We need a vacuum lifter for glass, the sort that hangs from a crane hook and grips the pane by suction. The customer is a hire fleet that sends them out to glazing crews and repairs them in its own workshop, out of its own pocket. Plan on 150 a year. It should be a solid middle-priced machine, not the cheapest and not a showpiece.

It has to carry panes of up to 400 kg, the smallest about 1.6 m square. Two fitters must be able to swing a pane between upright and flat, turn it right round, and have it stay put at every 45 degrees. It works between scaffold and facade, so with the pane upright nothing may stand more than 300 mm off the glass. It should weigh no more than 80 kg, and taken apart it must go into a 1,200 x 800 x 800 mm pallet box. Crane hooks are up to 45 mm wide where they bear. There's no mains or air on site, so it must last a working day on its own, in rain, dust and cold.

Safety is what sells it. Build it to EN 13155. If any one vacuum line fails, what's left must still hold the full pane with a factor of two on clean, dry glass. If the power dies, the crew needs at least five minutes to set the pane down. Nobody should be able to drop a pane by knocking a control, and the crew must hear it when vacuum is going. Worn parts should come off with ordinary tools.

**Design reasoning**

**What has to hold the pane**

The rated pane weighs 3.92 kN. I take that at the gripped face; half the pane's thickness adds to the levers below. Plumb, it hangs on friction alone, and I size the suction on that. A failed line must leave a factor of two, which rules out a single circuit. With two circuits of two pads each, the surviving pair needs 2 x 3.92 kN of grip. At a friction of 0.5 on dry glass that is 15.7 kN of suction, or 7.85 kN a pad. I set the alarm at -0.65 bar, so each pad needs 0.121 m², a 392 mm circle. A 400 mm pad would do with the pane plumb: it seals at about 396 mm and gives 8.0 kN. But once the pane leans, its weight also pulls it off the pads. At the worst angle, 27 degrees off plumb, the factor would be 1.8 (8.0 kN / (3.92 kN x 1.12)), and about 1.6 with only the inner lips sealing. I therefore choose 440 mm pads. They seal at about 436 mm and give 9.7 kN each. Their inner lips alone, at 416 mm, give 8.8 kN and still a factor of 2.0 at the worst angle.

The circuits could serve left and right pairs. But then a level pane that loses one side hangs about 520 mm off the remaining pads, a peeling moment of 2 kN·m. I pair the pads diagonally, so either pair's line runs through the middle.

The pads sit 735 mm out on four diagonal arms, on a square of 1,039 mm. The outline is 1,479 mm, which stays on a 1.6 m pane but not in a 1,200 mm box. A welded cross therefore loses, and the arms draw out of sockets. Each arm is a 45 x 45 x 3 mm S355 tube in a 55 x 4.5 mm socket, overlapping by 195 mm. With a level pane on two pads, the arm sees 1.96 kN x 355 mm = 0.70 kN·m at the socket's mouth, about 120 MPa. Further holes at 635 and 535 mm let the pads move in; for 535 mm the inner pads' holders come off first. Their cross pins must then go back in with their linch pins, because they alone keep the arms in the sockets.

**Getting the tilt joint inside 300 mm**

The obvious layout is a flat housing with the tilt joint on top. The housing's cover lies 140 mm from the glass and its floor 35 mm. A joint on the cover would stand 105 mm further out than one on the floor, and the latch lever would reach about 342 mm. So I leave a well in the middle of the housing, 270 mm across flats, and put the joint on the floor. The tilt pin is then 90 mm from the glass. The lifting arm's foot climbs out of the well at 47 degrees, and the arm runs over the cover with its top at 220 mm.

The low pin also helps the latch. The pane's moment about it is 3.92 kN x 90 mm = 353 N·m, where a pin on the cover would see 765 N·m. Two hooks catch a 16 mm bar 75 mm from the pin, so together they carry 4.7 kN. They are ramped to snap shut when the pane comes upright, and the stops allow 1.5 degrees past upright so that they drop in.

I considered a geared tilt. It would hold any angle, but it adds mass and a gearbox for the fleet to repair. By hand, the pane hangs below its pin and tends toward level on its own. What that costs is named below, and it is too much.

The lifting arm is a 55 x 55 x 4 mm S355 tube. With the lifter's own weight the hook pulls 4.6 kN, and its line passes about 150 mm from the arm's inner end: 0.7 kN·m, under 60 MPa in bending. The bail is 14 mm round bar with 55 mm clear width. It sits on a cap that runs on toward the glass, because each millimetre the hook moves out makes the pane lean more.

**Turning without a rotary joint**

Pump, batteries, valve and reservoirs all ride on the turning frame. No hose or wire crosses the rotation axis, so the turn is endless with no slip ring to wear. The frame turns on two 32906 tapered roller bearings, back to back on a headed spindle of 42CrMo4. Upright, the pane puts 3.92 kN x 52 mm = 204 N·m into the spindle where it leaves its boss, about 80 MPa. Four acetal slide pads on the floor help to steady it.

A 12 mm spring plunger, 83 mm off the axis, drops into one of eight holes. A pane gripped 50 mm off centre turns with 196 N·m, so the pin takes 2.4 kN, or 21 MPa in shear.

**Vacuum, release and warning**

The frame's two side tubes are the reservoirs, about 0.9 litre each, so storage adds no separate tanks. Each circuit runs from its own pump head through a check valve, reservoir, hand valve, filter and manifold to self-closing couplings. Reinforced 6 x 12 mm hoses go out to the pads. Eight couplings and four holders at the sockets let the fleet add four inner pads; only the four outer pads are fitted here. Inner pads must be smaller than 400 mm, with a mould of their own: at 400 mm they would clear the outer ones by only 2 mm, too little for lips that spread on the glass.

The valve lever swings 90 degrees. A spring pin must be lifted out of its hole before the lever moves, so a knock cannot release the pane. A folded guard covers the lever where it leaves the housing.

Each circuit has a gauge, a vacuum switch and a siren. The relays are held in while all is well, so a broken wire to a vacuum switch sounds the alarm too. A separate 9 V cell sounds both sirens if the main supply goes.

**Making 150 a year**

At this volume I want no press tools for the metalwork. Housing, brackets, hooks and guards are laser-cut, and folded where needed. Arms, sockets and reservoirs are sawn tube. Spindle, hub, bosses, tilt pin and cross pins are turned. The one real tool is the mould for the pad rubber, which earns its place on 600 pads a year. The housing and frame steel is powder-coated, the lifting gear and arms are zinc-plated. Bearings, pump, valve, gauges, switches, couplings, plungers and batteries are catalogue parts that the fleet can buy itself.

**Assembly and service**

The frame is welded and coated first. The bearing hub is bolted to it, then come the vacuum parts, wiring and batteries, and the cover goes on as a unit with its instruments. The lifting arm is pinned into the hub bracket, the spindle is lowered into the hub, and the locknut sets the bearing play from the glass side. Arms, pads and hoses go on last. Cross pins with linch pins hold arms and pads, so they change without tools.

For service, the arm is tilted level and eight screws free the cover. It rises 200 mm on looped leads before one plug and two tubes are pulled.

**Check against the brief**

- *400 kg:* to be tested. The sums above leave a margin in the pieces they cover; a proof load, upright and level, must confirm the whole load path.
- *Factor of two with one line lost:* to be tested. At -0.65 bar on dry glass the sums give 2.5 with the pane plumb and 2.2 at the worst angle (9.7 kN / (3.92 kN x 1.12)), or 2.0 there with only the inner lips sealing. All this rests on a friction of 0.5, which must be tested. Wet glass will grip less; that must be measured too, and in rain the crew must wipe the pane dry where the pads go.
- *Five minutes without power:* to be tested. At worst the power dies at -0.68 bar, just before the pump restarts. From there to -0.65 bar, the reservoir alone allows a leak of 0.03 x 0.9 / 5, about 5 ml a minute per circuit.
- *Flat:* met only for a pane gripped on centre, which hangs level below its pin, about 7 degrees before the stop. Gripped 50 mm off centre, it can hang nearly 30 degrees off level unless held.
- *Upright:* missed without a push. Latched, a rated pane hangs about 16 degrees off plumb. Would you pay for a longer lifting arm that comes off for the pallet box? Twice the hook's height would about halve the lean.
- *Full turn, held each 45 degrees:* met. The turn is endless, eight holes give 360 / 8 = 45 degrees, and the pin sees 21 MPa.
- *Smallest pane 1.6 m:* met, at 1,479 mm.
- *300 mm depth:* met, at 220 mm, and 237 mm while the latch lever is lifted.
- *80 kg:* to be weighed. I estimate 72 kg without the gear named below, which must fit in the other 8 kg. Four inner pads would add about 10 kg and break the limit even without the gear.
- *Pallet box:* met. The frame with its lifting arm takes about 930 x 650 x 220 mm, and the pads stack on it: 220 + 4 x 76 = 524 mm high. The arms are 578 mm long.
- *45 mm hook:* met, with 55 mm clear.
- *A working day:* to be tested. The batteries hold 24 V x 7 Ah = 168 Wh. Signals take about 40 Wh in eight hours, which leaves the 60 W pump about two hours of running.
- *No accidental release, audible warning:* the first is met by the two-action lever, whose pin must be lifted before it swings. The second is to be tested: the sirens are rated at 95 dB, and the crew must hear them over the noise of a site.
- *Ordinary tools:* met for pads, arms, hoses, cover and batteries. The bearing nut needs a hook spanner, and the pressed bearing rings need a puller.
- *Rain, dust and cold; EN 13155:* to be tested.
- *Middle price:* not costed.

Three weak spots remain. The hook bears 157 mm off the glass and 525 mm above the rotation axis, so a latched pane hangs about 16 degrees off plumb and must be guided in. The hooks come free only when the second fitter pushes the lower edge to unload them, with about 350 N a metre below the pin. And nothing damps the tilt, so both fitters must stay with the pane until it is level. A self-locking worm gear, cranked by hand, must therefore drive the tilt: it lowers the pane, unloads the hooks and holds an off-centre pane flat. It has to bear 3.92 kN x 103 mm = 404 N·m, fit the well, keep its crank within 300 mm of the glass and, with any longer arm, stay within the 8 kg to spare.

For the buyer: the model that follows still has a tilt without a gear. It can't be released for building until that is changed and the grip on dry and wet glass is known. Nor is upright settled: the longer arm awaits your answer, and the 8 degrees or so that it would leave need either your consent to a push or a hook point nearer the glass.

design.py (build123d, millimetres) builds the pieces and their assembly, and ends with product, the parts list, where each made piece names the folder of its shop programs. Its other words: bodies: what moves as one, the first standing still; joins: how the copies of a body hold; joints: a tree, each at 0 in the pose drawn; after: joints that move first; holds_by: the pair that keeps a setting, or hand, or load; stops: copies that meet at the end of a range; followers: pushed along until they touch; springs: their two ends; cables: drawn only; order: each copy with the way it comes from, and how far; show: about six seconds of the product at work; stands: false if it is held, hung or bolted down; mounted: what a wall, door or bench holds; slings: cloth or cord fast to two bodies; bends: pressed aside as the other moves; carries: the load of its use; yearly: how many are made in a year; spec: the ratings, loads, sizes and flows of such a product; drives: what moves each axis; tools: tool points with their payload. Part 1 of 4:

FILE: design.py
"""Crane-hung vacuum lifter for glass: four 440 mm pads, 400 kg, two vacuum circuits, turned and tilted by hand.

Sizes are in the lifter's own frame: x to the right, y toward the bail, z away from the glass, which lies at z = 0.
HANG stands that frame upright under the crane hook.
"""

from math import asin, atan2, cos, degrees, hypot, radians, sin, sqrt, tan

from build123d import *


G14, G14_PITCH, G14_CORE = 13.16, 1.337, 11.8  # ISO 228 G1/4
G18, G18_PITCH, G18_CORE = 9.73, 0.907, 8.8  # ISO 228 G1/8
CLEAR = {3: 3.4, 4: 4.5, 5: 5.5, 6: 6.6, 8: 9, 10: 11}  # ISO 273 clearance holes
PITCH = {3: 0.5, 4: 0.7, 5: 0.8, 6: 1, 8: 1.25, 10: 1.5}
CLINCH_HOLE = 6.4  # M5 self-clinching nut
WELD_PLAY = 0.3  # across a cut hole into which a piece is welded

# Suction pad
PAD_D, PAD_REACH = 440, 735
HUB_HEIGHT = PAD_REACH / sqrt(2) + PAD_D / 2
PAD_RIM_D, PAD_FACE, LIP_EDGE = 384, 7, 2
INNER_LIP_D, INNER_LIP_Z, INNER_LIP_H, LIP_ROOT = 416, 1, 4, 9  # the second sealing lip
BLEED_W, BLEED_H = 1, 0.5  # a notch in it keeps the ring between the lips pumped, and throttles a leak at the outer lip
STUD_D, STUD_Z, STUD_RINGS = 26, 3, ((40, 6), (80, 12), (132, 18), (162, 24))  # studs that bear on the glass
TAB_AT, TAB_ANGLE, TAB_L, TAB_W, TAB_TOP = 208, -55, 12, 9, 18
PLATE_D, PLATE_T, PLATE_PROUD = 356, 12, 1.5
WINDOW_D, WINDOW_CORNER, SPOKE_W = 332, 8, 28
END_WINDOW_X, END_WINDOW_ANGLE = 49, 62
SIDE_WINDOW_X, SIDE_WINDOW_Y = 28, 88
PORT_Y, PORT_BOSS_D, PORT_D = 104, 34, 8
SCREEN_D, SCREEN_T, SCREEN_GRIP = 16, 1.5, 0.5

# Pad holder, its pin and its rubber seats
HOLDER_T, HOLDER_BEND = 6, 7.5
HOLDER_X, HOLDER_Y, LOBE_R = 32, 44, 12
HOLDER_END, HOLDER_END_W = 53, 24
EAR_GAP, EAR_W, EAR_ABOVE, EAR_CORNER = 56, 30, 13.5, 4
EAR_ROOT, EAR_RELIEF = 36, 5  # an ear widens toward its bend
EAR_OUT = EAR_GAP / 2 + HOLDER_T
PIN_D, PIN_HOLE, PIN_HEAD, PIN_HEAD_H, PIN_L = 12, 12.2, 19, 8, 83
PIN_TIP_D, PIN_TAPER = 8, 5  # its point draws the holes into line
LINCH_D, LINCH_HOLE, LINCH_HEAD, LINCH_WIRE, LINCH_PLAY = 4.5, 4.7, 9, 2, 0.8
LINCH_AT = 2 * EAR_OUT + LINCH_PLAY + LINCH_HEAD / 2
SEAT_L, SEAT_W, SEAT_T, SEAT_CORNER, SEAT_AT, SEAT_SQUEEZE = 14, 20, 12, 3, 18, 0.2  # a block on each side of the pin
SPACER_D, SPACER_T = 22, 5
PAD_ROCK = 3  # degrees each way

# Extension arms and their sockets: precision tube to EN 10305-5, the sockets ordered by their inside size (+0.3) with the seam scarfed
FLOOR = 35
SOCKET, SOCKET_WALL, SOCKET_R = 55, 4.5, 7
SOCKET_FROM, SOCKET_TO, SOCKET_PIN, SOCKET_CHAMFER = 163, 380, 313, 10
SOCKET_HOLE, SOCKET_HOLE_AT = 10, 370
ARM, ARM_WALL, ARM_R = 45, 3, 5
ARM_FROM, ARM_TO = 185, 761
ARM_HOLE_PITCH, ARM_HOLES, DEPTH_SCREW_AT = 100, 3, 384.5
ARM_Z = FLOOR + SOCKET / 2
HOLDER_TOP = ARM_Z - ARM / 2 - SEAT_T + SEAT_SQUEEZE
PLATE_TOP = HOLDER_TOP - HOLDER_T
PLATE_Z, PAD_BACK = PLATE_TOP - PLATE_T, PLATE_TOP - PLATE_PROUD
PLUG_GRIP = 0.08  # across the tube plugs' stems
EYE_W, EYE_T, EYE_HOLE, EYE_L, EYE_AT, EYE_OUT, EYE_CORNER = 35, 8, 16, 68, 333, 47, 4

# Tray and cover
SHEET, SHEET_BEND = 2, 2
BEND_OUT = SHEET + SHEET_BEND
TRAY_FLAT, TRAY_DIAGONAL, TRAY_TOP, RIM_W = 319, 292, 138, 22
TRAY_Z = FLOOR - SHEET
SEAM_GAP, BEND_RELIEF, NOTCH_PLAY = 0.3, 1, 0.5
HEAD_ROOM, HEAD_NOTCH_H = 10, 8  # notches round the inner pads' screw heads, which also drain the tray
COVER_FLAT, COVER_DIAGONAL = 313, 286
COVER_TOP = TRAY_TOP + SHEET
COVER_SCREW_AT, COVER_SCREW_SIDE, COVER_HOLE = 279, 131, 6.6
WELL, WELL_DIAGONAL, WELL_FLANGE_L, WELL_FLANGE_H, WELL_CORNER_H = 135, 159, 174, 56, 48  # the flanges lap the frame's tubes, the corners end over the sockets
RIVET_D, RIVET_HOLE, RIVET_SIDE, RIVET_Z, CORNER_TAB = 4, 4.2, 78, 115, 69
CLIP_SIDE, CLIP_Z, CLIP_LOOP, CLIP_BORE = 38, 122, 15, 12

# Centre plate, cross tubes and reservoirs
CENTRE_FLAT, CENTRE_DIAGONAL, CENTRE_T = 160, 200, 6  # its edge lies under the tubes
INDEX_R, INDEX_HOLE, INDEX_HOLES = 83, 13, 8
RING_AT, RING_H, RING_WALL, RING_R = 137.5, 50, 2.5, 5
CROSS_W, TANK_W, TANK_END_T = 30, 80, 3
RING_TOP = FLOOR + RING_H
CROSS_AT, TANK_AT = RING_AT + CROSS_W / 2, RING_AT + TANK_W / 2
CROSS_HALF = CROSS_AT - SOCKET / sqrt(2)
TANK_HALF = TANK_AT - SOCKET / sqrt(2) - TANK_END_T * sqrt(2)
TANK_PORT_X, TANK_PORT_Y, TANK_PORT_HOLE = 195, 120, 18
PORT_SOCKET_D, PORT_SOCKET_H = 24, 10

# Rotation bearing: two tapered roller bearings 32906, back to back, on a headed spindle
BEARING_BORE, BEARING_D, BEARING_W, CUP_W = 30, 47, 12, 9  # ISO 355
BOSS_SEAT, CONE_SEAT, SLIDING_SEAT, CUP_SEAT = 32.05, 30.015, 29.99, 46.97  # s6 in the boss, m5 under the upper cone, g6 under the one that is set, P7
HUB_D, HUB_Z, HUB_RIM_D, HUB_FLANGE_D, HUB_FLANGE_T, HUB_BOLT_R, HUB_BOLTS = 62, 15, 68, 100, 10, 41, 6
BOSS_Z, HUB_LEDGE_D, HUB_LEDGE = 52, 42, 6  # the ledge leaves each cage 3 mm
HUB_TOP = BOSS_Z - BEARING_W + CUP_W
LEDGE_Z = BOSS_Z - BEARING_W - HUB_LEDGE
LOWER_BEARING_Z = LEDGE_Z - BEARING_W
END_COVER_D, END_COVER_W, END_COVER_PROUD, END_COVER_GRIP = 62, 12, 4, 0.3  # its rubber face stands proud of the hub and shields the glass
LOCKNUT_D, LOCKNUT_FACE, LOCKNUT_H, LOCKNUT_PITCH, LOCKNUT_SLOT = 45, 38, 7, 1.5, 2  # DIN 981 KM6, M30 x 1.5
TAB_WASHER_D, TAB_WASHER_T, LOCK_TAB_W, LOCK_TAB_IN, LOCK_TABS = 49, 1.25, 5, 2.5, 13  # DIN 5406 MB6
SPINDLE_END, SPINDLE_THREAD, KEYWAY_W, KEYWAY_DEPTH, KEYWAY_L = 13.5, 10, 6, 3, 13
GREASE_SINK, GREASE_TAP, GREASE_HOLE = 17.92, 15, 3  # an ISO 10642 M8 screw shuts the grease way
GREASE_Z = LEDGE_Z + HUB_LEDGE / 2
DOWEL_D, DOWEL_L, DOWEL_AT, DOWEL_SLIP = 4, 12, 20, 4.1  # ISO 2338; it keeps the spindle from turning in its boss
BOSS_D, BOSS_T, BOSS_PILOT, BOSS_BORE = 56, 4, 49, 32
SPINDLE_HEAD_D, SPINDLE_HEAD_T = 52, 7
SHOULDER_CLEAR = 0.5  # the upper cone bears on the boss, not on the spindle's step

# Hub bracket and index plunger
BRACKET_Z, BRACKET_T, BRACKET_BEND, BRACKET_GAP, BRACKET_HALF = 50, 6, 7.5, 88, 108
BRACKET_TOP, BRACKET_OUT = BRACKET_Z + BRACKET_T, BRACKET_GAP / 2 + BRACKET_T
CHEEK_H, CHEEK_END_H, CHEEK_FROM, CHEEK_TO, CHEEK_CORNER = 61, 30, -14, 88, 8
BOSS_TOP = BRACKET_TOP + BOSS_T
SPINDLE_TOP = BOSS_TOP + SPINDLE_HEAD_T
SLIDE_X, SLIDE_Y, SLIDE_D = 30, 96, 22
SHIM_T = 0.5  # shims are added or left out until each slide pad touches the floor
SLIDE_H = BRACKET_Z - FLOOR - SHIM_T
INDEX_BOSS_D, INDEX_BOSS_T, INDEX_PILOT, INDEX_BOSS_Z = 38, 3, 30, 38
INDEX_THREAD, INDEX_PIN_D, INDEX_LIFT, INDEX_THROUGH = 20, 12, 12, 3  # M20 x 1.5 cam-action plunger; its tip passes the floor
INDEX_SEAT = BRACKET_TOP + INDEX_BOSS_T

# Tilt joint and lifting arm
TILT_Z, TILT_PIN_D, TILT_RANGE, RUNNING_PLAY = 90, 20, 90, 0.05
TILT_OVER = 1.5  # degrees past upright, so that the hooks always drop in
BUSH_GRIP = 0.04  # a sintered bush over its seat
SLEEVE_D, SLEEVE_L, SLEEVE_BORE, TILT_BUSH_L, TILT_BUSH_FLANGE = 42, 82.8, 24, 20, 2
STOP_BAR_T, STOP_BAR_FROM, STOP_BAR_NOTCH, STOP_BAR_TO, STOP_BAR_PLAY = 15, 24.5, 52, 62, 1  # it spans both cheeks, notched for the foot
CAM_T, CAM_WEB_R, CAM_R, CAM_FINGER = 10, 24, 32.5, 36
FOOT_W, FOOT_H, FOOT_ANGLE, FOOT_MITRE, LIFT_WALL, LIFT_R = 60, 50, 47, 30, 4, 7
DRAIN_W, DRAIN_L = 18, 18
LIFT, LIFT_TOP, LIFT_TO, LIFT_END_ANGLE = 55, 220, 378, 35
FOOT_TOP_L = (LIFT_TOP - TILT_Z - FOOT_H / 2 * cos(radians(FOOT_ANGLE))) / sin(radians(FOOT_ANGLE))
FOOT_L = FOOT_TOP_L - FOOT_H / 2 * tan(radians(FOOT_MITRE))
LIFT_MITRE = FOOT_ANGLE - FOOT_MITRE
LIFT_FROM = FOOT_TOP_L * cos(radians(FOOT_ANGLE)) - FOOT_H / 2 * sin(radians(FOOT_ANGLE)) + LIFT / 2 * tan(radians(LIFT_MITRE))
LIFT_CAP_T, LIFT_CAP_Z, LIFT_CAP_DRAIN = 20, 122, 10  # the cap runs on toward the glass, and carries the bail on the hook's line of pull
LIFT_CAP_FROM, LIFT_CAP_TO = ((LIFT_TOP - LIFT / 2 - z) / cos(radians(LIFT_END_ANGLE)) for z in (LIFT_TOP, LIFT_CAP_Z))
BAIL_D, BAIL_LEG, BAIL_Y, BAIL_Z = 14, 90, 410, 135
BAIL_LEAN = 11  # degrees away from the glass: between the hook's lines of pull with the pane upright and level
BAIL_R = (LIFT + BAIL_D) / 2

# Tilt latch
LATCH_AT, LATCH_RANGE = 110, 14  # along the foot; degrees
LATCH_Y, LATCH_Z = LATCH_AT * cos(radians(FOOT_ANGLE)), TILT_Z + LATCH_AT * sin(radians(FOOT_ANGLE))
BAR_D, BAR_PROUD, BAR_END_PLAY, BAR_GROOVE, BAR_GROOVE_W = 16, 4.5, 0.5, 12, 1.35  # DIN 6799 clips
HOOK_T, HOOK_X, HOOK_BOSS_R, HOOK_DROP = 8, 32.5, 19, LATCH_Z - TILT_Z
HOOK_NOSE, HOOK_BACK, HOOK_DEPTH, HOOK_PLAY, HOOK_LOBE = 10, 32, 20, 0.1, 32
HOOK_BACK_R = 28  # the back is rounded off, so that the open hook clears the well at any rotation
HOOK_LAND, HOOK_RAMP = 4, 50  # the nose's thickness; degrees, steep enough to latch dry
STOP_D, STOP_L, LATCH_STOP_AT, LATCH_SLOT = 12, 18, 24, 12.4
SHAFT_D, SHAFT_FLATS, SHAFT_THREAD, SHAFT_LEFT, SHAFT_RIGHT, KEY_PLAY = 14, 10, 10, 57, 60, 0.3
LATCH_BUSH_D, LATCH_BUSH_L, LATCH_BUSH_FLANGE = 18, 14, 2
HANDLE_AT, HANDLE_RISE, LEVER_ROOT_R, LEVER_TIP_R = 170, 15, 15, 10
PEG_DROP, ANCHOR_AT, ANCHOR_UP, SPRING_X = 30, 55, 14, 50.5
SPRING_WIRE, SPRING_D, SPRING_COILS, SPRING_STRETCH = 1.2, 9, 22, 10

# Grip and release valve
VALVE_Y, VALVE_Z, VALVE_H, VALVE_W, VALVE_SWING = -271, 63, 66, 50, 90
VALVE_OVER = 1  # degrees past each notch, so that the knob's pin always drops in
VALVE_PORTS = {"tank": 75, "pads": 96, "vent": 117}  # heights of its ports
VALVE_SQUARE, VALVE_BOLT_X, VALVE_BOLT_Z = 9, 38, 104
LEVER_Z, LEVER_T, LEVER_W, KNOB_R = 54, 6, 26, 103
LUG_L, PLUNGER_X, PLUNGER_D, PLUNGER_PRESSED, PLUNGER_SPARE = 28, -21, 6, 2, 1  # at release, a lug of the lever presses the lever switch
LEVER_SWITCH_W, LEVER_SWITCH_H, LEVER_SWITCH_FROM, LEVER_SWITCH_TO, LEVER_SWITCH_SCREWS = 20, 27, 13, 45, (26, 39)
KNOB_THREAD, KNOB_PIN_D, KNOB_LIFT = 16, 8, 8  # M16 x 1.5 index plunger
QUADRANT_Z, QUADRANT_T, QUADRANT_R, QUADRANT_W, QUADRANT_CORNER = 47, 6, 118, 174, 12
NOTCH_L, NOTCH_W = 13, 9
TONGUE_W, TONGUE_Y, QUADRANT_SCREW_X, QUADRANT_SCREW_Y, POST_D = 124, -282, 52, -292, 14
SLOT_HALF = (TRAY_FLAT + VALVE_Y) * tan(radians(VALVE_SWING / 2 + VALVE_OVER)) + LEVER_W / 2 / cos(radians(VALVE_SWING / 2 + VALVE_OVER))
GUARD_T, GUARD_BEND, GUARD_W, GUARD_Z, GUARD_H, GUARD_REACH, GUARD_R = 4, 4, 124, 78, 42, 42, 78
VENT_SIDE, VENT_Z, VENT_SCREW, VENT_HOLE = 97, 87, 16, 13
VENT_GUARD_W, VENT_GUARD_L, VENT_GUARD_H, VENT_GUARD_HOLE, VENT_GUARD_HOLE_AT = 42, 33, 54, 6, 19

# Couplings and hoses
COUPLING_Z, COUPLING_SIDES, COUPLING_L, COUPLING_TAIL, PANEL_THREAD = 95, (80, 118), 40, 20, 16
HOSE_D, HOSE_BORE, BARB_L, NIPPLE_HEX, PLUG_COLLAR, CLAMP_W = 12, 6, 20, 7, 4, 9
MAIN_TUBE, BRANCH_TUBE = 8, 6  # polyurethane tubes under the cover
HOSE_WAYS = (  # out along the arm, aside from it, and above the glass
    ((440, 104, 90), (535, 87, 85), (630, 85, 84), (700, 90, 83)),
    ((455, 116, 94), (555, 98, 86), (645, 80, 84), (704, 81, 83)),
    ((460, 70, 92), (550, 66, 90), (625, 70, 88), (695, 85, 84)),
    ((420, 77, 95), (503, 60, 92), (590, 46, 90), (695, 77, 85)),
)

# Instruments
GAUGE_X, GAUGE_Y, GAUGE_D, GAUGE_DEPTH, TEE_DROP, TEE_HALF = 66, -181, 60, 28, 14, 13
SWITCH_AT, SWITCH_SIDE, SWITCH_SCREWS = 215, 120, 35
PANEL_Y, METER_X, METER_SCREWS, METER_W, METER_H = 207, -66, 43, 30, 22
LAMP_X, LAMP_D, SIREN_X, SIREN_D, PANEL_PLAY = 19, 12, 60, 28, 0.4
MAIN_SWITCH_X, MAIN_SWITCH_Z = -56, 100
WALL_SIREN_X, WALL_SIREN_Z = 52, 72  # in the top wall
CHARGE_SIDE, CHARGE_Z, CHARGE_L, CHARGE_W, CHARGE_T, CHARGE_SCREWS, CHARGE_BODY = -98, 100, 48, 26, 3, 38, 22  # in the lower left wall
CHARGE_MOUTH, CHARGE_CAP_D, CHARGE_CAP_GRIP = 16, 24, 0.8
TERMINAL_Y, TERMINAL_L, TERMINAL_W, TERMINAL_H, COVER_PLUG_L, COVER_PLUG_W, COVER_PLUG_H = 178, 152, 12, 12, 24, 8, 16  # under the cover
LOOM_DROP, LOOM_DIAGONAL, LOOM_X, LOOM_CLIP_AT = 7, 261, 208, 70  # the switches' cables, clipped to the cover

# Under the cover
BATTERY_X, BATTERY_L, BATTERY_W, BATTERY_H, POLE_X, POLE_Y = 258, 151, 65, 94, 22, 62
STRAP_W, STRAP_FOOT, STRAP_TAB, STRAP_SCREW = 25, 24, 24, 95
FOAM_T, FOAM_SQUEEZED, FOAM_L, BUFFER_H, BUFFER_DROP = 5, 3.5, 130, 16, 11
FUSE_X, FUSE_Y, FUSE_L, FUSE_W = -238, -116, 19.1, 5.1
CONTACT_GRIP = 0.05  # of a holder on its fuse, cell or plug
CELL_X, CELL_Y, CELL_L, CELL_W, CELL_H, CELL_FLOOR, CELL_SCREW = -101, 203, 48.5, 26.5, 17.5, 8, 15  # IEC 6LR61
PUMP_Y, PUMP_MOUNT_X, PUMP_MOUNT_Y, PUMP_MOUNT_H, PUMP_INLET_REACH, PUMP_INLET_Z = 250, 66, 17, 15, 40, 53
FILTER_X, FILTER_Y, FILTER_W, FILTER_H, FILTER_SCREW = 77, -186, 40, 36, 12
MANIFOLD_X, MANIFOLD_L, MANIFOLD_W, MANIFOLD_H, MANIFOLD_BORE = 167, 124, 35, 25, 8
MANIFOLD_PITCH, MANIFOLD_OUTLETS, MANIFOLD_STUD_X, MANIFOLD_STUD_Y, STUD_HOLE, PORT_DEPTH = 22, 4, -16, 44, 6, 11
ELBOW_RISE, ELBOW_REACH, STRAIGHT_L = {MAIN_TUBE: 16, BRANCH_TUBE: 12}, {MAIN_TUBE: 22, BRANCH_TUBE: 18}, 16
CHECK_REACH = 36
MOUNTING_TAP = 9.5  # depth of the M4 holes in filters, switches and fuse holder
BOARD_Y, BOARD_L, BOARD_W, BOARD_T, BOARD_HOLE, BOARD_EDGE, STANDOFF_H, STANDOFF_D = 195, 132, 48, 1.6, 3.2, 4.5, 10, 4.2
BOARD_Z = TRAY_Z + STANDOFF_H
PLUGS = {  # keyed headers on the board, no two alike
    "supply": (-48, 10), "pump": (0, 13), "wall siren": (50, 10), "alarm cell": (-47, -17), "charge": (-29, -17), "cover": (20, -17), "lever": (47, -17),
}
POWER_PITCH, SIGNAL_PITCH = 3.96, 2.5  # JST VH and XH

UP = (Align.CENTER, Align.CENTER, Align.MIN)


# Shared outlines and features

def polar(r, angle):
    return r * cos(radians(angle)), r * sin(radians(angle))


def quartered(x, y):
    return [(x, y), (-x, y), (-x, -y), (x, -y)]


def octagon(flat, diagonal):
    """Corners of an octagon, from the distances of its straight and its diagonal sides."""
    b = diagonal * sqrt(2) - flat
    return [(flat, -b), (flat, b), (b, flat), (-b, flat), (-flat, b), (-flat, -b), (-b, -flat), (b, -flat)]


def facing(origin, z_dir, x_dir=None):
    return Location(Plane(origin=origin, z_dir=z_dir, x_dir=x_dir))


def near(sketch, *points):
    return [sketch.vertices().sort_by_distance(point)[0] for point in points]


def bent_strip(path, t, r):
    """Section of a bent sheet: it lies t thick to the left of the path, with the inside radius r at each corner."""
    points = [Vector(p) for p in path]
    ways = [(b - a).normalized() for a, b in zip(points, points[1:])]
    left = [Vector(-w.Y, w.X) for w in ways]
    shifts = [left[0], *((a + b) / (1 + a.dot(b)) for a, b in zip(left, left[1:])), left[-1]]
    far = [p + s * t for p, s in zip(points, shifts)]
    with BuildSketch() as strip:
        Polygon(*points, *far[::-1], align=None)
        for k in range(1, len(points) - 1):
            turns_left = ways[k - 1].cross(ways[k]).Z > 0
            fillet(near(strip, points[k]), r + t if turns_left else r)
            fillet(near(strip, far[k]), r if turns_left else r + t)
    return strip.sketch


def box_section(w, h, wall, r):
    with BuildSketch() as section:
        RectangleRounded(w, h, r)
        RectangleRounded(w - 2 * wall, h - 2 * wall, r - wall, mode=Mode.SUBTRACT)
    return section.sketch


def rod(d, z0, z1, mode=Mode.ADD):
    with Locations((0, 0, z0)):
        Cylinder(d / 2, z1 - z0, align=UP, mode=mode)


def bore(d, z0, z1):
    rod(d, z0, z1, Mode.SUBTRACT)


def slab(w, l, z0, z1, mode=Mode.ADD):
    with Locations((0, 0, z0)):
        Box(w, l, z1 - z0, align=UP, mode=mode)


def hexagon(flats, z0, z1, mode=Mode.ADD):
    with BuildSketch() as outline:
        RegularPolygon(flats / 2, 6, major_radius=False)
    add(Solid.extrude(outline.face().moved(Pos(Z=z0)), (0, 0, z1 - z0)), mode=mode)


def turned(*outline, mode=Mode.ADD):
    """A revolve about z, from (radius, z) corners."""
    with BuildSketch() as section:
        Polygon(*outline, align=None)
    add(Solid.revolve(Plane.XZ * section.face(), 360, Axis.Z), mode=mode)


def cut_end(x, keep, mitre=0, bevel=0):
    """Saws a tube that lies along x; the cut moves by tan(mitre) with y and by tan(bevel) with z."""
    split(bisect_by=Plane((x, 0, 0), z_dir=(1, -tan(radians(mitre)), -tan(radians(bevel)))), keep=keep)


ALONG_X, ALONG_Y = Rot(0, 90, 0), Rot(-90, 0, 0)  # lay z along x or y
HOLDER_HOLES = quartered(HOLDER_X, HOLDER_Y)


# Pads and extension arms

def make_pad_plate():
    far = PLATE_D / 2
    with BuildPart() as plate:
        with BuildSketch(mode=Mode.PRIVATE) as windows:
            lean = far / tan(radians(END_WINDOW_ANGLE))
            Polygon((END_WINDOW_X, SPOKE_W / 2), (far, SPOKE_W / 2), (END_WINDOW_X + lean, SPOKE_W / 2 + far), align=None)
            Polygon((far, SPOKE_W / 2), (far, far), (END_WINDOW_X + lean, SPOKE_W / 2 + far), align=None)
            mirror(about=Plane.YZ)
            flare = far - SIDE_WINDOW_Y
            Polygon((-SIDE_WINDOW_X, SIDE_WINDOW_Y), (SIDE_WINDOW_X, SIDE_WINDOW_Y), (SIDE_WINDOW_X + flare, far), (-SIDE_WINDOW_X - flare, far), align=None)
            mirror(about=Plane.XZ)
            Circle(WINDOW_D / 2, mode=Mode.INTERSECT)
            with Locations((0, PORT_Y - PORT_BOSS_D / 2)):
                SlotOverall(2 * PORT_BOSS_D, PORT_BOSS_D, rotation=90, mode=Mode.SUBTRACT)
            corners = [v for v in windows.vertices() if abs(v.X) > PORT_BOSS_D / 2 + 1]
            fillet([v for v in corners if abs(v.Y) != SIDE_WINDOW_Y], WINDOW_CORNER)
            fillet(near(windows, (PORT_BOSS_D / 2, SIDE_WINDOW_Y), (-PORT_BOSS_D / 2, SIDE_WINDOW_Y)), WINDOW_CORNER)
        with BuildSketch():
            Circle(PLATE_D / 2)
            add(windows.sketch, mode=Mode.SUBTRACT)
            with Locations(*HOLDER_HOLES):
                Circle(8 / 2, mode=Mode.SUBTRACT)  # M8
            with Locations((0, PORT_Y)):
                Circle(G14 / 2, mode=Mode.SUBTRACT)
        extrude(amount=PLATE_T)
    return plate.part


def make_pad_rubber():
    edge, lip = PAD_D / 2, INNER_LIP_D / 2
    with BuildPart() as pad:
        turned((0, PAD_FACE), (PLATE_D / 2, PAD_FACE), (PAD_RIM_D / 2, LIP_ROOT), (lip - 6, INNER_LIP_Z + INNER_LIP_H), (lip - 1, INNER_LIP_Z), (lip, INNER_LIP_Z), (lip + 1, INNER_LIP_H),
               (edge - LIP_EDGE, 0), (edge, 0), (edge, LIP_EDGE), (PAD_RIM_D / 2, PAD_BACK), (0, PAD_BACK))
        with Locations((0, lip)):
            slab(BLEED_W, 6, 0, INNER_LIP_Z + BLEED_H, Mode.SUBTRACT)
        for radius, count in STUD_RINGS:
            with PolarLocations(radius, count):
                turned((0, STUD_Z), (STUD_D / 2 - 1, STUD_Z), (STUD_D / 2, PAD_FACE), (0, PAD_FACE))
        with PolarLocations(TAB_AT, 2, TAB_ANGLE):  # pull tabs that break the seal
            slab(TAB_L, TAB_W, LIP_ROOT - 3, TAB_TOP)
        with BuildSketch(Plane.XY.offset(PLATE_Z)):  # the plate is vulcanised in
            add(make_pad_plate().faces().sort_by(Axis.Z)[0])
            with Locations(*HOLDER_HOLES, (0, PORT_Y)):
                Circle(G14 / 2 + 1)
        extrude(amount=PLATE_T, dir=(0, 0, 1), mode=Mode.SUBTRACT)
        with Locations((0, PORT_Y)):
            bore(PORT_D, 0, PLATE_Z)
            bore(SCREEN_D - SCREEN_GRIP, 0, PAD_FACE + SCREEN_T)
    return pad.part


def make_pad_holder():
    pin, root, slot = ARM_Z - PLATE_TOP, EAR_GAP / 2 - HOLDER_BEND, EAR_ROOT / 2 + EAR_RELIEF
    with BuildPart() as holder:
        with BuildSketch():
            with BuildLine():
                toward = degrees(atan2(HOLDER_END_W / 2 - HOLDER_Y, HOLDER_END - HOLDER_X))
                touch = toward + 90 - degrees(asin(LOBE_R / hypot(HOLDER_END - HOLDER_X, HOLDER_Y - HOLDER_END_W / 2)))
                lobe = CenterArc((HOLDER_X, HOLDER_Y), LOBE_R, touch, 180 - touch)
                Polyline(lobe @ 1, (slot, root - HOLDER_T / 2), (EAR_ROOT / 2, root - HOLDER_T / 2), (EAR_ROOT / 2, root), (0, root), (0, 0), (HOLDER_END, 0), (HOLDER_END, HOLDER_END_W / 2), lobe @ 0)
            make_face()
            mirror(about=Plane.YZ)
            mirror(about=Plane.XZ)
            with Locations(*HOLDER_HOLES):
                Circle(CLEAR[8] / 2, mode=Mode.SUBTRACT)
        extrude(amount=HOLDER_T, dir=(0, 0, 1))
        top = pin + EAR_ABOVE
        with BuildSketch(Plane.YZ):
            add(bent_strip([(-EAR_OUT, top), (-EAR_OUT, 0), (EAR_OUT, 0), (EAR_OUT, top)], HOLDER_T, HOLDER_BEND))
        extrude(amount=EAR_ROOT / 2, both=True)
        with BuildSketch(Plane.XZ):
            Polygon((EAR_ROOT / 2, HOLDER_T + HOLDER_BEND), (EAR_ROOT / 2, top), (EAR_W / 2, top), (EAR_W / 2, pin - PIN_D), align=None)
            mirror(about=Plane.YZ)
        extrude(amount=EAR_OUT, both=True, mode=Mode.SUBTRACT)
        fillet(holder.edges().filter_by(Axis.Y).group_by(Axis.Z)[-1], EAR_CORNER)
        with Locations(Pos(Z=pin) * ALONG_Y):
            bore(PIN_HOLE, -EAR_OUT, EAR_OUT)
    return holder.part


def make_cross_pin():
    r, head = (PIN_D - 2 * RUNNING_PLAY) / 2, PIN_HEAD / 2
    with BuildPart() as pin:
        hexagon(PIN_HEAD, 0, PIN_HEAD_H)
        turned((0, 0), (PIN_HEAD, 0), (PIN_HEAD, PIN_HEAD_H - head * tan(radians(30))), (head, PIN_HEAD_H), (0, PIN_HEAD_H), mode=Mode.INTERSECT)
        turned((0, 0), (0, -PIN_L), (PIN_TIP_D / 2, -PIN_L), (r, PIN_TAPER - PIN_L), (r, 0))
        with Locations(Pos(Z=-LINCH_AT) * ALONG_Y):
            bore(LINCH_HOLE, -PIN_D, PIN_D)
    return pin.part


def make_pad_spacer():
    with BuildPart() as spacer:
        rod(SPACER_D, 0, SPACER_T)
        bore(PIN_HOLE, 0, SPACER_T)
    return spacer.part


def make_pad_seat():
    with BuildPart() as seat:
        with BuildSketch():
            RectangleRounded(SEAT_L, SEAT_W, SEAT_CORNER)
        extrude(amount=SEAT_T)
    return seat.part


ARM_PINS = [SOCKET_PIN, *(PAD_REACH - k * ARM_HOLE_PITCH for k in range(ARM_HOLES))]


def make_extension_arm():
    with BuildPart() as arm:
        with BuildSketch(Plane.YZ.offset(ARM_FROM)):
            add(box_section(ARM, ARM, ARM_WALL, ARM_R))
        extrude(amount=ARM_TO - ARM_FROM)
        with Locations(*(Pos(X=x) * ALONG_Y for x in ARM_PINS)):
            bore(PIN_HOLE, -ARM, ARM)
        with Locations((DEPTH_SCREW_AT, 0)):
            bore(4, 0, ARM)  # M4
    return arm.part


# Frame

def make_socket():
    half = SOCKET / 2
    with BuildPart() as socket:
        with BuildSketch(Plane.YZ.offset(SOCKET_FROM)):
            add(box_section(SOCKET, SOCKET, SOCKET_WALL, SOCKET_R))
        extrude(amount=SOCKET_TO - SOCKET_FROM)
        for side in (1, -1):
            cut_end(SOCKET_TO - SOCKET_CHAMFER + half, Keep.BOTTOM, mitre=45 * side)
        with Locations(Pos(X=SOCKET_PIN) * ALONG_Y):
            bore(PIN_HOLE, -SOCKET, SOCKET)
        with Locations((SOCKET_HOLE_AT, 0)):
            bore(SOCKET_HOLE, -SOCKET, SOCKET)
    return socket.part


def make_lifting_eye():
    with BuildPart() as eye:
        with BuildSketch() as outline:
            Rectangle(EYE_L, EYE_W, align=(Align.MAX, Align.CENTER))
            fillet(outline.vertices().group_by(Axis.X)[0], EYE_CORNER)
            Circle(EYE_W / 2)
            Circle(EYE_HOLE / 2, mode=Mode.SUBTRACT)
        extrude(amount=EYE_T)
    return eye.part


HUB_HOLES = [polar(HUB_BOLT_R, k * 360 / HUB_BOLTS) for k in range(HUB_BOLTS)]


def make_centre_plate():
    with BuildPart() as plate:
        with BuildSketch():
            Polygon(*octagon(CENTRE_FLAT, CENTRE_DIAGONAL), align=None)
            Circle((HUB_D + WELD_PLAY) / 2, mode=Mode.SUBTRACT)
            with Locations(*HUB_HOLES):
                Circle(CLEAR[8] / 2, mode=Mode.SUBTRACT)
            with PolarLocations(INDEX_R, INDEX_HOLES):
                Circle(INDEX_HOLE / 2, mode=Mode.SUBTRACT)
        extrude(amount=CENTRE_T)
    return plate.part


def ring_tube(width, half):
    """A tube along x that is mitred to lie between two sockets; its long side is +y."""
    with BuildPart() as tube:
        with BuildSketch(Plane.YZ):
            add(box_section(width, RING_H, RING_WALL, RING_R))
        extrude(amount=half + width, both=True)
        cut_end(half, Keep.BOTTOM, mitre=45)
        cut_end(-half, Keep.TOP, mitre=-45)
    return tube.part


def make_cross_tube():
    return ring_tube(CROSS_W, CROSS_HALF)


TANK_PORTS = [(side * TANK_PORT_Y, TANK_PORT_X - TANK_AT) for side in (1, -1)]


def make_reservoir():
    with BuildPart() as tank:
        add(ring_tube(TANK_W, TANK_HALF))
        with Locations(*TANK_PORTS):
            bore(TANK_PORT_HOLE, 0, RING_H)
    return tank.part


def make_reservoir_end():
    with BuildPart() as end:
        with BuildSketch():
            RectangleRounded(TANK_W * sqrt(2) - RING_WALL, RING_H - RING_WALL, RING_R - 1)
        extrude(amount=TANK_END_T)
    return end.part


def make_port_socket():
    pilot = (TANK_PORT_HOLE - WELD_PLAY) / 2
    with BuildPart() as socket:
        turned((G14 / 2, -RING_WALL), (pilot, -RING_WALL), (pilot, 0), (PORT_SOCKET_D / 2, 0), (PORT_SOCKET_D / 2, PORT_SOCKET_H), (G14 / 2, PORT_SOCKET_H))
    return socket.part


CORNERS = [Rot(0, 0, 45 + 90 * k) for k in range(4)]  # upper right, upper left, lower left, lower right; x runs out along the arm
HOSE_SIDE = (-1, 1, 1, -1)


def on_corner_wall(k, side, z, inset=0):
    return CORNERS[k] * facing((TRAY_DIAGONAL - inset, side, z), (1, 0, 0), (0, 1, 0))


def on_top_wall(x, z):
    return facing((x, TRAY_FLAT, z), (0, 1, 0), (-1, 0, 0))


def on_bottom_wall(x, z):
    return facing((x, -TRAY_FLAT, z), (0, -1, 0), (1, 0, 0))


COUPLINGS = [on_corner_wall(k, HOSE_SIDE[k] * side, COUPLING_Z) for k in range(4) for side in COUPLING_SIDES]
CLIPS = [on_corner_wall(k, side * CLIP_SIDE, CLIP_Z) for k in range(4) for side in (-1, 1)]
VENT = on_corner_wall(3, VENT_SIDE, VENT_Z)
VENT_SCREWS = [(0, side * VENT_SCREW) for side in (1, -1)]
VALVE_BOLTS = [on_bottom_wall(side * VALVE_BOLT_X, VALVE_BOLT_Z) for side in (1, -1)]
MAIN_SWITCH, WALL_SIREN = on_top_wall(MAIN_SWITCH_X, MAIN_SWITCH_Z), on_top_wall(WALL_SIREN_X, WALL_SIREN_Z)
CHARGE_SOCKET = on_corner_wall(2, CHARGE_SIDE, CHARGE_Z)
CHARGE_HOLES = [CHARGE_SOCKET * Pos(X=side * CHARGE_SCREWS / 2) for side in (1, -1)]
PLUNGER_Y = VALVE_Y + LEVER_W / 2
LEVER_SWITCH_HOLES = [(PLUNGER_X, PLUNGER_Y + y) for y in LEVER_SWITCH_SCREWS]
CELL_HOLES = [(CELL_X + side * CELL_SCREW, CELL_Y) for side in (1, -1)]
COVER_HOLES = [tuple((corner * Pos(COVER_SCREW_AT, side * COVER_SCREW_SIDE)).position)[:2] for corner in CORNERS for side in (-1, 1)]
STRAP_HOLES = quartered(BATTERY_X, STRAP_SCREW)
QUADRANT_HOLES = [(side * QUADRANT_SCREW_X, QUADRANT_SCREW_Y) for side in (1, -1)]
PUMP_HOLES = [(x, PUMP_Y + y) for x, y in quartered(PUMP_MOUNT_X, PUMP_MOUNT_Y)]
FILTER_HOLES = [(side * FILTER_X + x, FILTER_Y) for side in (1, -1) for x in (-FILTER_SCREW, FILTER_SCREW)]
BOARD_HOLES = quartered(BOARD_L / 2 - BOARD_EDGE, BOARD_W / 2 - BOARD_EDGE)
STANDOFF_HOLES = [(x, BOARD_Y + y) for x, y in BOARD_HOLES]


def tray_wall(reach, neighbour):
    """One wall with its rim, facing +x."""
    def half(inset):
        return (neighbour - inset) * sqrt(2) - (reach - inset)

    height, bend = TRAY_TOP - TRAY_Z, half(BEND_OUT) - BEND_RELIEF
    with BuildPart() as wall:
        with BuildSketch(Plane.XZ):
            add(bent_strip([(reach - 2 * BEND_OUT, 0), (reach, 0), (reach, height), (reach - RIM_W, height)], SHEET, SHEET_BEND))
        extrude(amount=bend, both=True)
        with BuildSketch():
            tip = half(RIM_W) - BEND_RELIEF
            Polygon((reach, bend), (reach - BEND_OUT, bend), (reach - RIM_W, tip), (reach - RIM_W, -tip), (reach - BEND_OUT, -bend), (reach, -bend), align=None)
        extrude(amount=height, mode=Mode.INTERSECT)
        with Locations((reach - SHEET / 2, 0)):
            slab(SHEET, 2 * half(SHEET) - SEAM_GAP, BEND_OUT, height - BEND_OUT)
    return wall.part


def make_tray():
    down = Pos(Z=-TRAY_Z)
    with BuildPart() as tray:
        with BuildSketch():
            Polygon(*octagon(TRAY_FLAT - BEND_OUT, TRAY_DIAGONAL - BEND_OUT), align=None)
            Polygon(*octagon(CENTRE_FLAT + WELD_PLAY / 2, CENTRE_DIAGONAL + WELD_PLAY / 2), align=None, mode=Mode.SUBTRACT)
            for d, holes in ((CLEAR[5], STRAP_HOLES + QUADRANT_HOLES), (CLEAR[4], PUMP_HOLES + FILTER_HOLES + LEVER_SWITCH_HOLES + CELL_HOLES + [(FUSE_X, FUSE_Y)]), (STANDOFF_D, STANDOFF_HOLES)):
                with Locations(*holes):
                    Circle(d / 2, mode=Mode.SUBTRACT)
        extrude(amount=SHEET)
        with PolarLocations(0, 4):
            add(tray_wall(TRAY_FLAT, TRAY_DIAGONAL))
        with Locations(*CORNERS):
            add(tray_wall(TRAY_DIAGONAL, TRAY_FLAT))
            with Locations((TRAY_DIAGONAL, 0)):
                slab(2 * BEND_OUT, SOCKET + 2 * NOTCH_PLAY, 0, SHEET + SOCKET + NOTCH_PLAY, Mode.SUBTRACT)
                slab(2 * (TRAY_DIAGONAL - SOCKET_PIN + HOLDER_X + HEAD_ROOM), 2 * (HOLDER_Y + HEAD_ROOM), 0, HEAD_NOTCH_H, Mode.SUBTRACT)
        wall_holes = (
            (PANEL_THREAD + PANEL_PLAY, COUPLINGS), (CLEAR[4], [*CLIPS, *(VENT * Pos(*at) for at in VENT_SCREWS)]), (VENT_HOLE, [VENT]),
            (CLEAR[6], VALVE_BOLTS), (LAMP_D + PANEL_PLAY, [MAIN_SWITCH]), (SIREN_D + PANEL_PLAY, [WALL_SIREN]), (CHARGE_BODY + PANEL_PLAY, [CHARGE_SOCKET]), (CLEAR[3], CHARGE_HOLES),
        )
        for d, places in wall_holes:
            with Locations(*(down * place for place in places)):
                bore(d, -SHEET, 0)
        with Locations(down * Pos(0, -TRAY_FLAT)):  # the ends of this slot stop the valve lever
            slab(2 * SLOT_HALF, 2 * SHEET, QUADRANT_Z - 0.5, LEVER_Z + LEVER_T + 1, Mode.SUBTRACT)
        with Locations(*(down * Pos(*at) for at in COVER_HOLES)):
            bore(CLINCH_HOLE, TRAY_TOP - SHEET, TRAY_TOP)
    return tray.part


# Cover

GAUGES = [Pos(side * GAUGE_X, GAUGE_Y, COVER_TOP) for side in (1, -1)]  # the blue circuit is on the right, the red on the left
SWITCHES = [CORNERS[k] * Pos(SWITCH_AT, HOSE_SIDE[k] * SWITCH_SIDE, TRAY_TOP) for k in (3, 2)]
SWITCH_HOLES = [tuple((place * Pos(X=side * SWITCH_SCREWS / 2)).position)[:2] for place in SWITCHES for side in (1, -1)]
METER, COVER_SIREN = Pos(METER_X, PANEL_Y, COVER_TOP), Pos(SIREN_X, PANEL_Y, COVER_TOP)
METER_HOLES = [(METER_X + side * METER_SCREWS / 2, PANEL_Y) for side in (1, -1)]
LAMPS = [Pos(side * LAMP_X, PANEL_Y, COVER_TOP) for side in (-1, 1)]
RIVETS = [Rot(0, 0, 90 * k) * facing((WELL, side * RIVET_SIDE, RIVET_Z), (-1, 0, 0), (0, 0, 1)) for k in range(4) for side in (1, -1)]


def make_cover():
    with BuildPart() as cover:
        with BuildSketch():
            Polygon(*octagon(COVER_FLAT, COVER_DIAGONAL), align=None)
            Polygon(*octagon(WELL, WELL_DIAGONAL), align=None, mode=Mode.SUBTRACT)
            with PolarLocations(WELL, 4):
                Rectangle(2 * BEND_OUT, WELL_FLANGE_L + 2 * SHEET, mode=Mode.SUBTRACT)
                with Locations(*((BEND_OUT, side * (WELL_FLANGE_L + SHEET) / 2) for side in (1, -1))):
                    Rectangle(2 * SHEET, SHEET, mode=Mode.SUBTRACT)  # bend reliefs
            panel_holes = (
                (COVER_HOLE, COVER_HOLES), (CLEAR[4], SWITCH_HOLES), (CLEAR[3], METER_HOLES), (SIREN_D + PANEL_PLAY, [(SIREN_X, PANEL_Y)]),
                (GAUGE_D + PANEL_PLAY, [(side * GAUGE_X, GAUGE_Y) for side in (1, -1)]), (LAMP_D + PANEL_PLAY, [(side * LAMP_X, PANEL_Y) for side in (1, -1)]),
            )
            for d, holes in panel_holes:
                with Locations(*holes):
                    Circle(d / 2, mode=Mode.SUBTRACT)
            with Locations((METER_X, PANEL_Y)):
                Rectangle(METER_W + PANEL_PLAY, METER_H + PANEL_PLAY, mode=Mode.SUBTRACT)
        extrude(amount=SHEET)
        with BuildSketch(*(Plane.XZ.rotated((0, 0, 90 * k)) for k in range(4))):
            add(bent_strip([(WELL + 2 * BEND_OUT, SHEET), (WELL, SHEET), (WELL, SHEET - WELL_FLANGE_H)], SHEET, SHEET_BEND))
        extrude(amount=WELL_FLANGE_L / 2, both=True)
        chamfer([edge for edge in cover.edges().group_by(Axis.Z)[0] if edge.length < 2 * SHEET], WELL_FLANGE_H - WELL_CORNER_H)  # so the flanges fit the blank
        with Locations(*(Pos(Z=-TRAY_TOP) * place for place in RIVETS)):
            bore(RIVET_HOLE, -SHEET, 0)
    return cover.part


def make_well_corner():
    tab = WELL + SHEET
    knee = WELL_DIAGONAL * sqrt(2) - tab + 1
    height = WELL_CORNER_H - SHEET - SHEET_BEND
    with BuildPart() as corner:
        extrude(bent_strip([(CORNER_TAB, tab), (knee, tab), (tab, knee), (tab, CORNER_TAB)], SHEET, SHEET_BEND), height, dir=(0, 0, 1))
        with Locations(*(Pos(Z=WELL_CORNER_H - COVER_TOP) * RIVETS[k] for k in (0, 3))):
            bore(RIVET_HOLE, -2 * SHEET, 0)
    return corner.part


# Rotation bearing and hub bracket

def make_bearing_hub():
    r, rim, flange, seat, ledge, mouth = HUB_D / 2, HUB_RIM_D / 2, HUB_FLANGE_D / 2, CUP_SEAT / 2, HUB_LEDGE_D / 2, END_COVER_D / 2
    top, under, step, sunk = HUB_TOP - HUB_Z, FLOOR - CENTRE_T - HUB_Z, LEDGE_Z - HUB_Z, END_COVER_W - END_COVER_PROUD
    with BuildPart() as hub:
        turned((mouth + 0.5, 0), (rim - 1, 0), (rim, 1), (rim, under - HUB_FLANGE_T), (flange, under - HUB_FLANGE_T), (flange, under), (r, under), (r, top - 1), (r - 1, top),
               (seat + 0.5, top), (seat, top - 0.5), (seat, step + HUB_LEDGE), (ledge, step + HUB_LEDGE), (ledge, step), (seat, step),
               (seat, sunk + 0.5), (seat + 0.5, sunk), (mouth, sunk), (mouth, 0.5))
        with Locations(*HUB_HOLES):
            bore(8, under - HUB_FLANGE_T, under)  # M8
    return hub.part


def make_spindle():
    """Its head rests on the boss, so that frame and pane hang on solid steel."""
    r, head, low, neck, top = BEARING_BORE / 2, SPINDLE_HEAD_D / 2, SPINDLE_END - BOSS_Z, BOSS_TOP - BOSS_Z, SPINDLE_TOP - BOSS_Z
    sliding, upper, pressed, grease = SLIDING_SEAT / 2, CONE_SEAT / 2, BOSS_SEAT / 2, GREASE_Z - BOSS_Z
    with BuildPart() as spindle:
        turned((0, low), (r - 1, low), (r, low + 1), (r, low + SPINDLE_THREAD), (sliding, low + SPINDLE_THREAD), (sliding, -BEARING_W), (upper, -BEARING_W), (upper, SHOULDER_CLEAR),
               (pressed, SHOULDER_CLEAR), (pressed, neck), (head, neck), (head, top - 1), (head - 1, top), (0, top))
        turned((0, top), (0, top - GREASE_SINK / 2), (GREASE_SINK / 2, top), mode=Mode.SUBTRACT)
        bore(8, top - GREASE_TAP, top)  # M8
        bore(6.8, grease - GREASE_HOLE, top)
        with Locations(Pos(Z=grease) * ALONG_X):
            bore(GREASE_HOLE, 0, head)
        with BuildSketch(Plane.YZ.offset(r - KEYWAY_DEPTH)):  # for the tab washer
            with Locations((0, low)):
                SlotOverall(2 * KEYWAY_L, KEYWAY_W, rotation=90)
        extrude(amount=2 * KEYWAY_DEPTH, mode=Mode.SUBTRACT)
        with Locations((DOWEL_AT, 0)):
            bore(DOWEL_D, neck, top)
    return spindle.part


SLIDE_HOLES = quartered(SLIDE_X, SLIDE_Y)


def make_hub_bracket():
    pin = TILT_Z - BRACKET_Z
    with BuildPart() as bracket:
        with BuildSketch(Plane.XZ):
            add(bent_strip([(-BRACKET_OUT, CHEEK_H), (-BRACKET_OUT, 0), (BRACKET_OUT, 0), (BRACKET_OUT, CHEEK_H)], BRACKET_T, BRACKET_BEND))
        extrude(amount=BRACKET_HALF, both=True)
        with BuildSketch(Plane.YZ) as cheek:
            Polygon((-BRACKET_HALF, 0), (BRACKET_HALF, 0), (BRACKET_HALF, CHEEK_END_H), (CHEEK_TO, CHEEK_H), (CHEEK_FROM, CHEEK_H), (-BRACKET_HALF, CHEEK_END_H), align=None)
            fillet([v for v in cheek.vertices() if v.Y > 0], CHEEK_CORNER)
            for y, d in ((0, TILT_PIN_D), (LATCH_Y, BAR_D)):
                with Locations((y, pin)):
                    Circle(d / 2, mode=Mode.SUBTRACT)
        extrude(amount=BRACKET_OUT, both=True, mode=Mode.INTERSECT)
        for d, holes in ((BOSS_PILOT + WELD_PLAY, [(0, 0)]), (INDEX_PILOT + WELD_PLAY, [(0, -INDEX_R)]), (CLEAR[4], SLIDE_HOLES)):
            with Locations(*holes):
                bore(d, 0, BRACKET_T)
    return bracket.part


def make_hub_boss():
    r, pilot, hole, low = BOSS_D / 2, BOSS_PILOT / 2, BOSS_BORE / 2, BOSS_Z - BRACKET_TOP
    with BuildPart() as boss:
        turned((hole, low), (pilot - 0.5, low), (pilot, low + 0.5), (pilot, 0), (r, 0), (r, BOSS_T), (hole + 0.5, BOSS_T), (hole, BOSS_T - 0.5))
        with Locations((DOWEL_AT, 0)):
            bore(DOWEL_SLIP, low, BOSS_T)
    return boss.part


def make_index_boss():
    r, pilot, hole, low = INDEX_BOSS_D / 2, INDEX_PILOT / 2, INDEX_THREAD / 2, INDEX_BOSS_Z - BRACKET_TOP
    with BuildPart() as boss:
        turned((hole, low), (pilot - 1, low), (pilot, low + 1), (pilot, 0), (r, 0), (r, INDEX_BOSS_T), (hole, INDEX_BOSS_T))
    return boss.part


def make_slide_pad():
    r = SLIDE_D / 2
    with BuildPart() as pad:
        turned((4 / 2, 0), (r - 1, 0), (r, 1), (r, SLIDE_H), (4 / 2, SLIDE_H))  # M4
    return pad.part


def make_slide_shim():
    with BuildPart() as shim:
        rod(SLIDE_D, 0, SHIM_T)
        bore(CLEAR[4], 0, SHIM_T)
    return shim.part


def make_stop_pin():
    with BuildPart() as pin:
        rod(STOP_D, 0, STOP_L)
    return pin.part


def make_stop_bar():
    half, notch = BRACKET_GAP / 2 - WELD_PLAY / 2, FOOT_W / 2 + STOP_BAR_PLAY
    with BuildPart() as bar:
        with BuildSketch() as outline:
            Polygon((0, STOP_BAR_NOTCH), (notch, STOP_BAR_NOTCH), (notch, STOP_BAR_FROM), (half, STOP_BAR_FROM), (half, STOP_BAR_TO), (0, STOP_BAR_TO), align=None)
            fillet(near(outline, (notch, STOP_BAR_NOTCH)), LIFT_R / 2)
            mirror(about=Plane.YZ)
        extrude(amount=STOP_BAR_T, dir=(0, 0, 1))
    return bar.part


def make_latch_bar():
    r, groove, end = (BAR_D - RUNNING_PLAY) / 2, BRACKET_OUT + BAR_END_PLAY, BRACKET_OUT + BAR_PROUD
    with BuildPart() as bar:
        turned((0, 0), (r, 0), (r, groove), (BAR_GROOVE / 2, groove), (BAR_GROOVE / 2, groove + BAR_GROOVE_W), (r, groove + BAR_GROOVE_W), (r, end - 0.5), (r - 0.5, end), (0, end))
        mirror(about=Plane.XY)
    return bar.part


TILT_PIN_TAP = 17


def make_tilt_pin():
    r = (TILT_PIN_D - RUNNING_PLAY) / 2
    with BuildPart() as pin:
        turned((0, 0), (r, 0), (r, BRACKET_OUT - 1), (r - 1, BRACKET_OUT), (0, BRACKET_OUT))
        bore(8, BRACKET_OUT - TILT_PIN_TAP, BRACKET_OUT)  # M8
        bore(6.8, BRACKET_OUT - TILT_PIN_TAP - 3 * PITCH[8], BRACKET_OUT)
        mirror(about=Plane.XY)
    return pin.part


# Lifting arm and latch

def make_tilt_sleeve():
    r, half = SLEEVE_D / 2, SLEEVE_L / 2
    with BuildPart() as sleeve:
        turned((SLEEVE_BORE / 2, -half), (r, -half), (r, half - 1), (r - 1, half), (SLEEVE_BORE / 2, half))
        chamfer(sleeve.edges().group_by(Axis.Z)[0].sort_by(SortBy.LENGTH)[-1], 1)
    return sleeve.part

def make_stop_cam():
    """With the pane level, its first finger lies flat under the stop bar; just past upright, its second lies on top."""
    level = -TILT_RANGE
    root, tip = (TILT_OVER + degrees(asin(STOP_BAR_T / r)) for r in (CAM_WEB_R, CAM_R))
    with BuildPart() as cam:
        with BuildSketch():
            with BuildLine():
                inner = CenterArc((0, 0), SLEEVE_D / 2, level - CAM_FINGER, tip - level + 2 * CAM_FINGER)
                first = CenterArc((0, 0), CAM_R, level - CAM_FINGER, CAM_FINGER)
                web = CenterArc((0, 0), CAM_WEB_R, level, root - level)
                second = CenterArc((0, 0), CAM_R, tip, CAM_FINGER)
                for a, b in ((inner @ 0, first @ 0), (first @ 1, web @ 0), (web @ 1, second @ 0), (second @ 1, inner @ 1)):
                    Line(a, b)
            make_face()
        extrude(amount=CAM_T, dir=(0, 0, 1))
    return cam.part


def make_arm_foot():
    with BuildPart() as foot:
        with BuildSketch(Plane.YZ):
            add(box_section(FOOT_W, FOOT_H, LIFT_WALL, LIFT_R))
        extrude(amount=FOOT_L + FOOT_H)
        cut_end(FOOT_L, Keep.BOTTOM, bevel=FOOT_MITRE)
        with Locations(ALONG_Y):
            bore(SLEEVE_D, -FOOT_W, FOOT_W)
        with BuildSketch():  # drains the plating bath
            SlotOverall(2 * DRAIN_L, DRAIN_W)
        extrude(amount=FOOT_H, dir=(0, 0, 1), mode=Mode.SUBTRACT)
        with Locations(Pos(X=LATCH_AT) * ALONG_Y):
            bore(LATCH_BUSH_D, -FOOT_W, FOOT_W)
        with Locations(Pos(X=LATCH_AT - LATCH_STOP_AT) * ALONG_Y):
            bore(STOP_D + WELD_PLAY, 0, FOOT_W)
        with Locations(Pos(ANCHOR_AT, 0, ANCHOR_UP) * ALONG_Y):
            bore(5, -FOOT_W, 0)  # M5
    return foot.part


def make_lifting_arm():
    with BuildPart() as arm:
        with BuildSketch(Plane.YZ):
            add(box_section(LIFT, LIFT, LIFT_WALL, LIFT_R))
        extrude(amount=LIFT_TO + LIFT)
        cut_end(LIFT_FROM, Keep.TOP, bevel=-LIFT_MITRE)
        cut_end(LIFT_TO, Keep.BOTTOM, bevel=-LIFT_END_ANGLE)
    return arm.part


def make_arm_cap():
    with BuildPart() as cap:
        with BuildSketch(Plane.YZ):
            Rectangle(LIFT, LIFT_CAP_T)
        extrude(amount=LIFT_CAP_TO + LIFT_CAP_T, both=True)
        cut_end(LIFT_CAP_FROM, Keep.TOP, bevel=LIFT_END_ANGLE)
        cut_end(LIFT_CAP_TO, Keep.BOTTOM, bevel=LIFT_END_ANGLE)
        bore(LIFT_CAP_DRAIN, -LIFT_CAP_T, LIFT_CAP_T)
    return cap.part


def make_bail():
    with BuildPart() as bail:
        with BuildLine() as path:
            Line((BAIL_R, 0), (BAIL_R, BAIL_LEG))
            CenterArc((0, BAIL_LEG), BAIL_R, 0, 180)
            Line((-BAIL_R, BAIL_LEG), (-BAIL_R, 0))
        with BuildSketch(Plane.XZ):
            with Locations((BAIL_R, 0)):
                Circle(BAIL_D / 2)
        sweep(path=path.wire())
    return bail.part


def hook_outline():
    """Both hooks, about their shaft. The latch bar lies straight below it, and the ramp lets the hook snap over."""
    catch, throat = -HOOK_DROP - BAR_D / 2 - HOOK_PLAY, BAR_D / 2 + 4 * HOOK_PLAY
    tip, heel = catch - HOOK_DEPTH, (HOOK_DEPTH - HOOK_LAND) / tan(radians(HOOK_RAMP)) - HOOK_NOSE
    with BuildSketch() as hook:
        corners = [(HOOK_BACK, tip), (HOOK_BACK, -HOOK_DROP + HOOK_DEPTH), (HOOK_BOSS_R, HOOK_BOSS_R), (-HOOK_BOSS_R, HOOK_BOSS_R), (-HOOK_LOBE, -HOOK_BOSS_R / 2),
                   (-HOOK_LOBE, -HOOK_LOBE), (throat, -HOOK_DROP + HOOK_DEPTH), (throat, catch), (-HOOK_NOSE, catch), (-HOOK_NOSE, catch - HOOK_LAND), (heel, tip)]
        Polygon(*corners, align=None)
        for k, radius in ((0, HOOK_BACK_R), (1, 40), (2, 17), (3, 17), (4, 20), (5, 14), (6, 12), (7, BAR_D / 2), (9, 4)):
            fillet(near(hook, corners[k]), radius)
    return hook.sketch


def keyed_hole():
    with BuildSketch() as hole:
        Circle((SHAFT_D + KEY_PLAY) / 2)
        Rectangle(SHAFT_FLATS + KEY_PLAY, 2 * SHAFT_D, mode=Mode.INTERSECT)
    return hole.sketch


def make_latch_hook():
    slack = degrees((LATCH_SLOT - STOP_D) / 2 / LATCH_STOP_AT)
    with BuildPart() as hook:
        with BuildSketch():
            add(hook_outline())
            add(keyed_hole(), mode=Mode.SUBTRACT)
            with BuildLine(mode=Mode.PRIVATE):  # the ends of this slot stop the latch
                way = CenterArc((0, 0), LATCH_STOP_AT, 180 + FOOT_ANGLE - slack, 2 * slack - LATCH_RANGE)
            SlotArc(way, LATCH_SLOT, mode=Mode.SUBTRACT)
        extrude(amount=HOOK_T, dir=(0, 0, 1))
    return hook.part


def make_latch_lever():
    lean = degrees(atan2(HANDLE_RISE, HANDLE_AT))
    root, tip, handle = Vector(polar(LEVER_ROOT_R, lean + 90)), Vector(polar(LEVER_TIP_R, lean + 90)), Vector(HANDLE_AT, HANDLE_RISE)
    with BuildPart() as lever:
        with BuildSketch():
            add(hook_outline())
            Polygon(root, -root, handle - tip, handle + tip, align=None)
            with Locations(handle):
                Circle(LEVER_TIP_R)
                Circle(8 / 2, mode=Mode.SUBTRACT)  # M8
            with Locations((0, -PEG_DROP)):
                Circle(5 / 2, mode=Mode.SUBTRACT)  # M5
            add(keyed_hole(), mode=Mode.SUBTRACT)
        extrude(amount=HOOK_T, dir=(0, 0, 1))
    return lever.part


SHAFT_SHOULDER = HOOK_X + HOOK_T - 0.3  # the nuts clamp the hooks, not the shaft's ends


def make_latch_shaft():
    r, thread = (SHAFT_D - RUNNING_PLAY) / 2, SHAFT_THREAD / 2
    with BuildPart() as shaft:
        turned((0, -SHAFT_LEFT), (thread - 1, -SHAFT_LEFT), (thread, 1 - SHAFT_LEFT), (thread, -SHAFT_SHOULDER), (r, -SHAFT_SHOULDER),
               (r, SHAFT_SHOULDER), (thread, SHAFT_SHOULDER), (thread, SHAFT_RIGHT - 1), (thread - 1, SHAFT_RIGHT), (0, SHAFT_RIGHT))
        with Locations(*((x, 0, z) for x, z in quartered((SHAFT_FLATS + SHAFT_D) / 2, HOOK_X + HOOK_T / 2))):
            Box(SHAFT_D, SHAFT_D, HOOK_T, mode=Mode.SUBTRACT)
    return shaft.part


FOOT = Pos(Z=TILT_Z) * Rot(FOOT_ANGLE, 0, 0) * Rot(0, 0, 90)
ANCHOR = (FOOT * Pos(ANCHOR_AT, 0, ANCHOR_UP)).position
SPRING_FROM, SPRING_TO = Vector(SPRING_X, ANCHOR.Y, ANCHOR.Z), Vector(SPRING_X, LATCH_Y, LATCH_Z - PEG_DROP)
SPRING_WAY = (SPRING_TO - SPRING_FROM).normalized()
SPRING_L = (SPRING_TO - SPRING_FROM).length - 5  # between the two M5 pegs
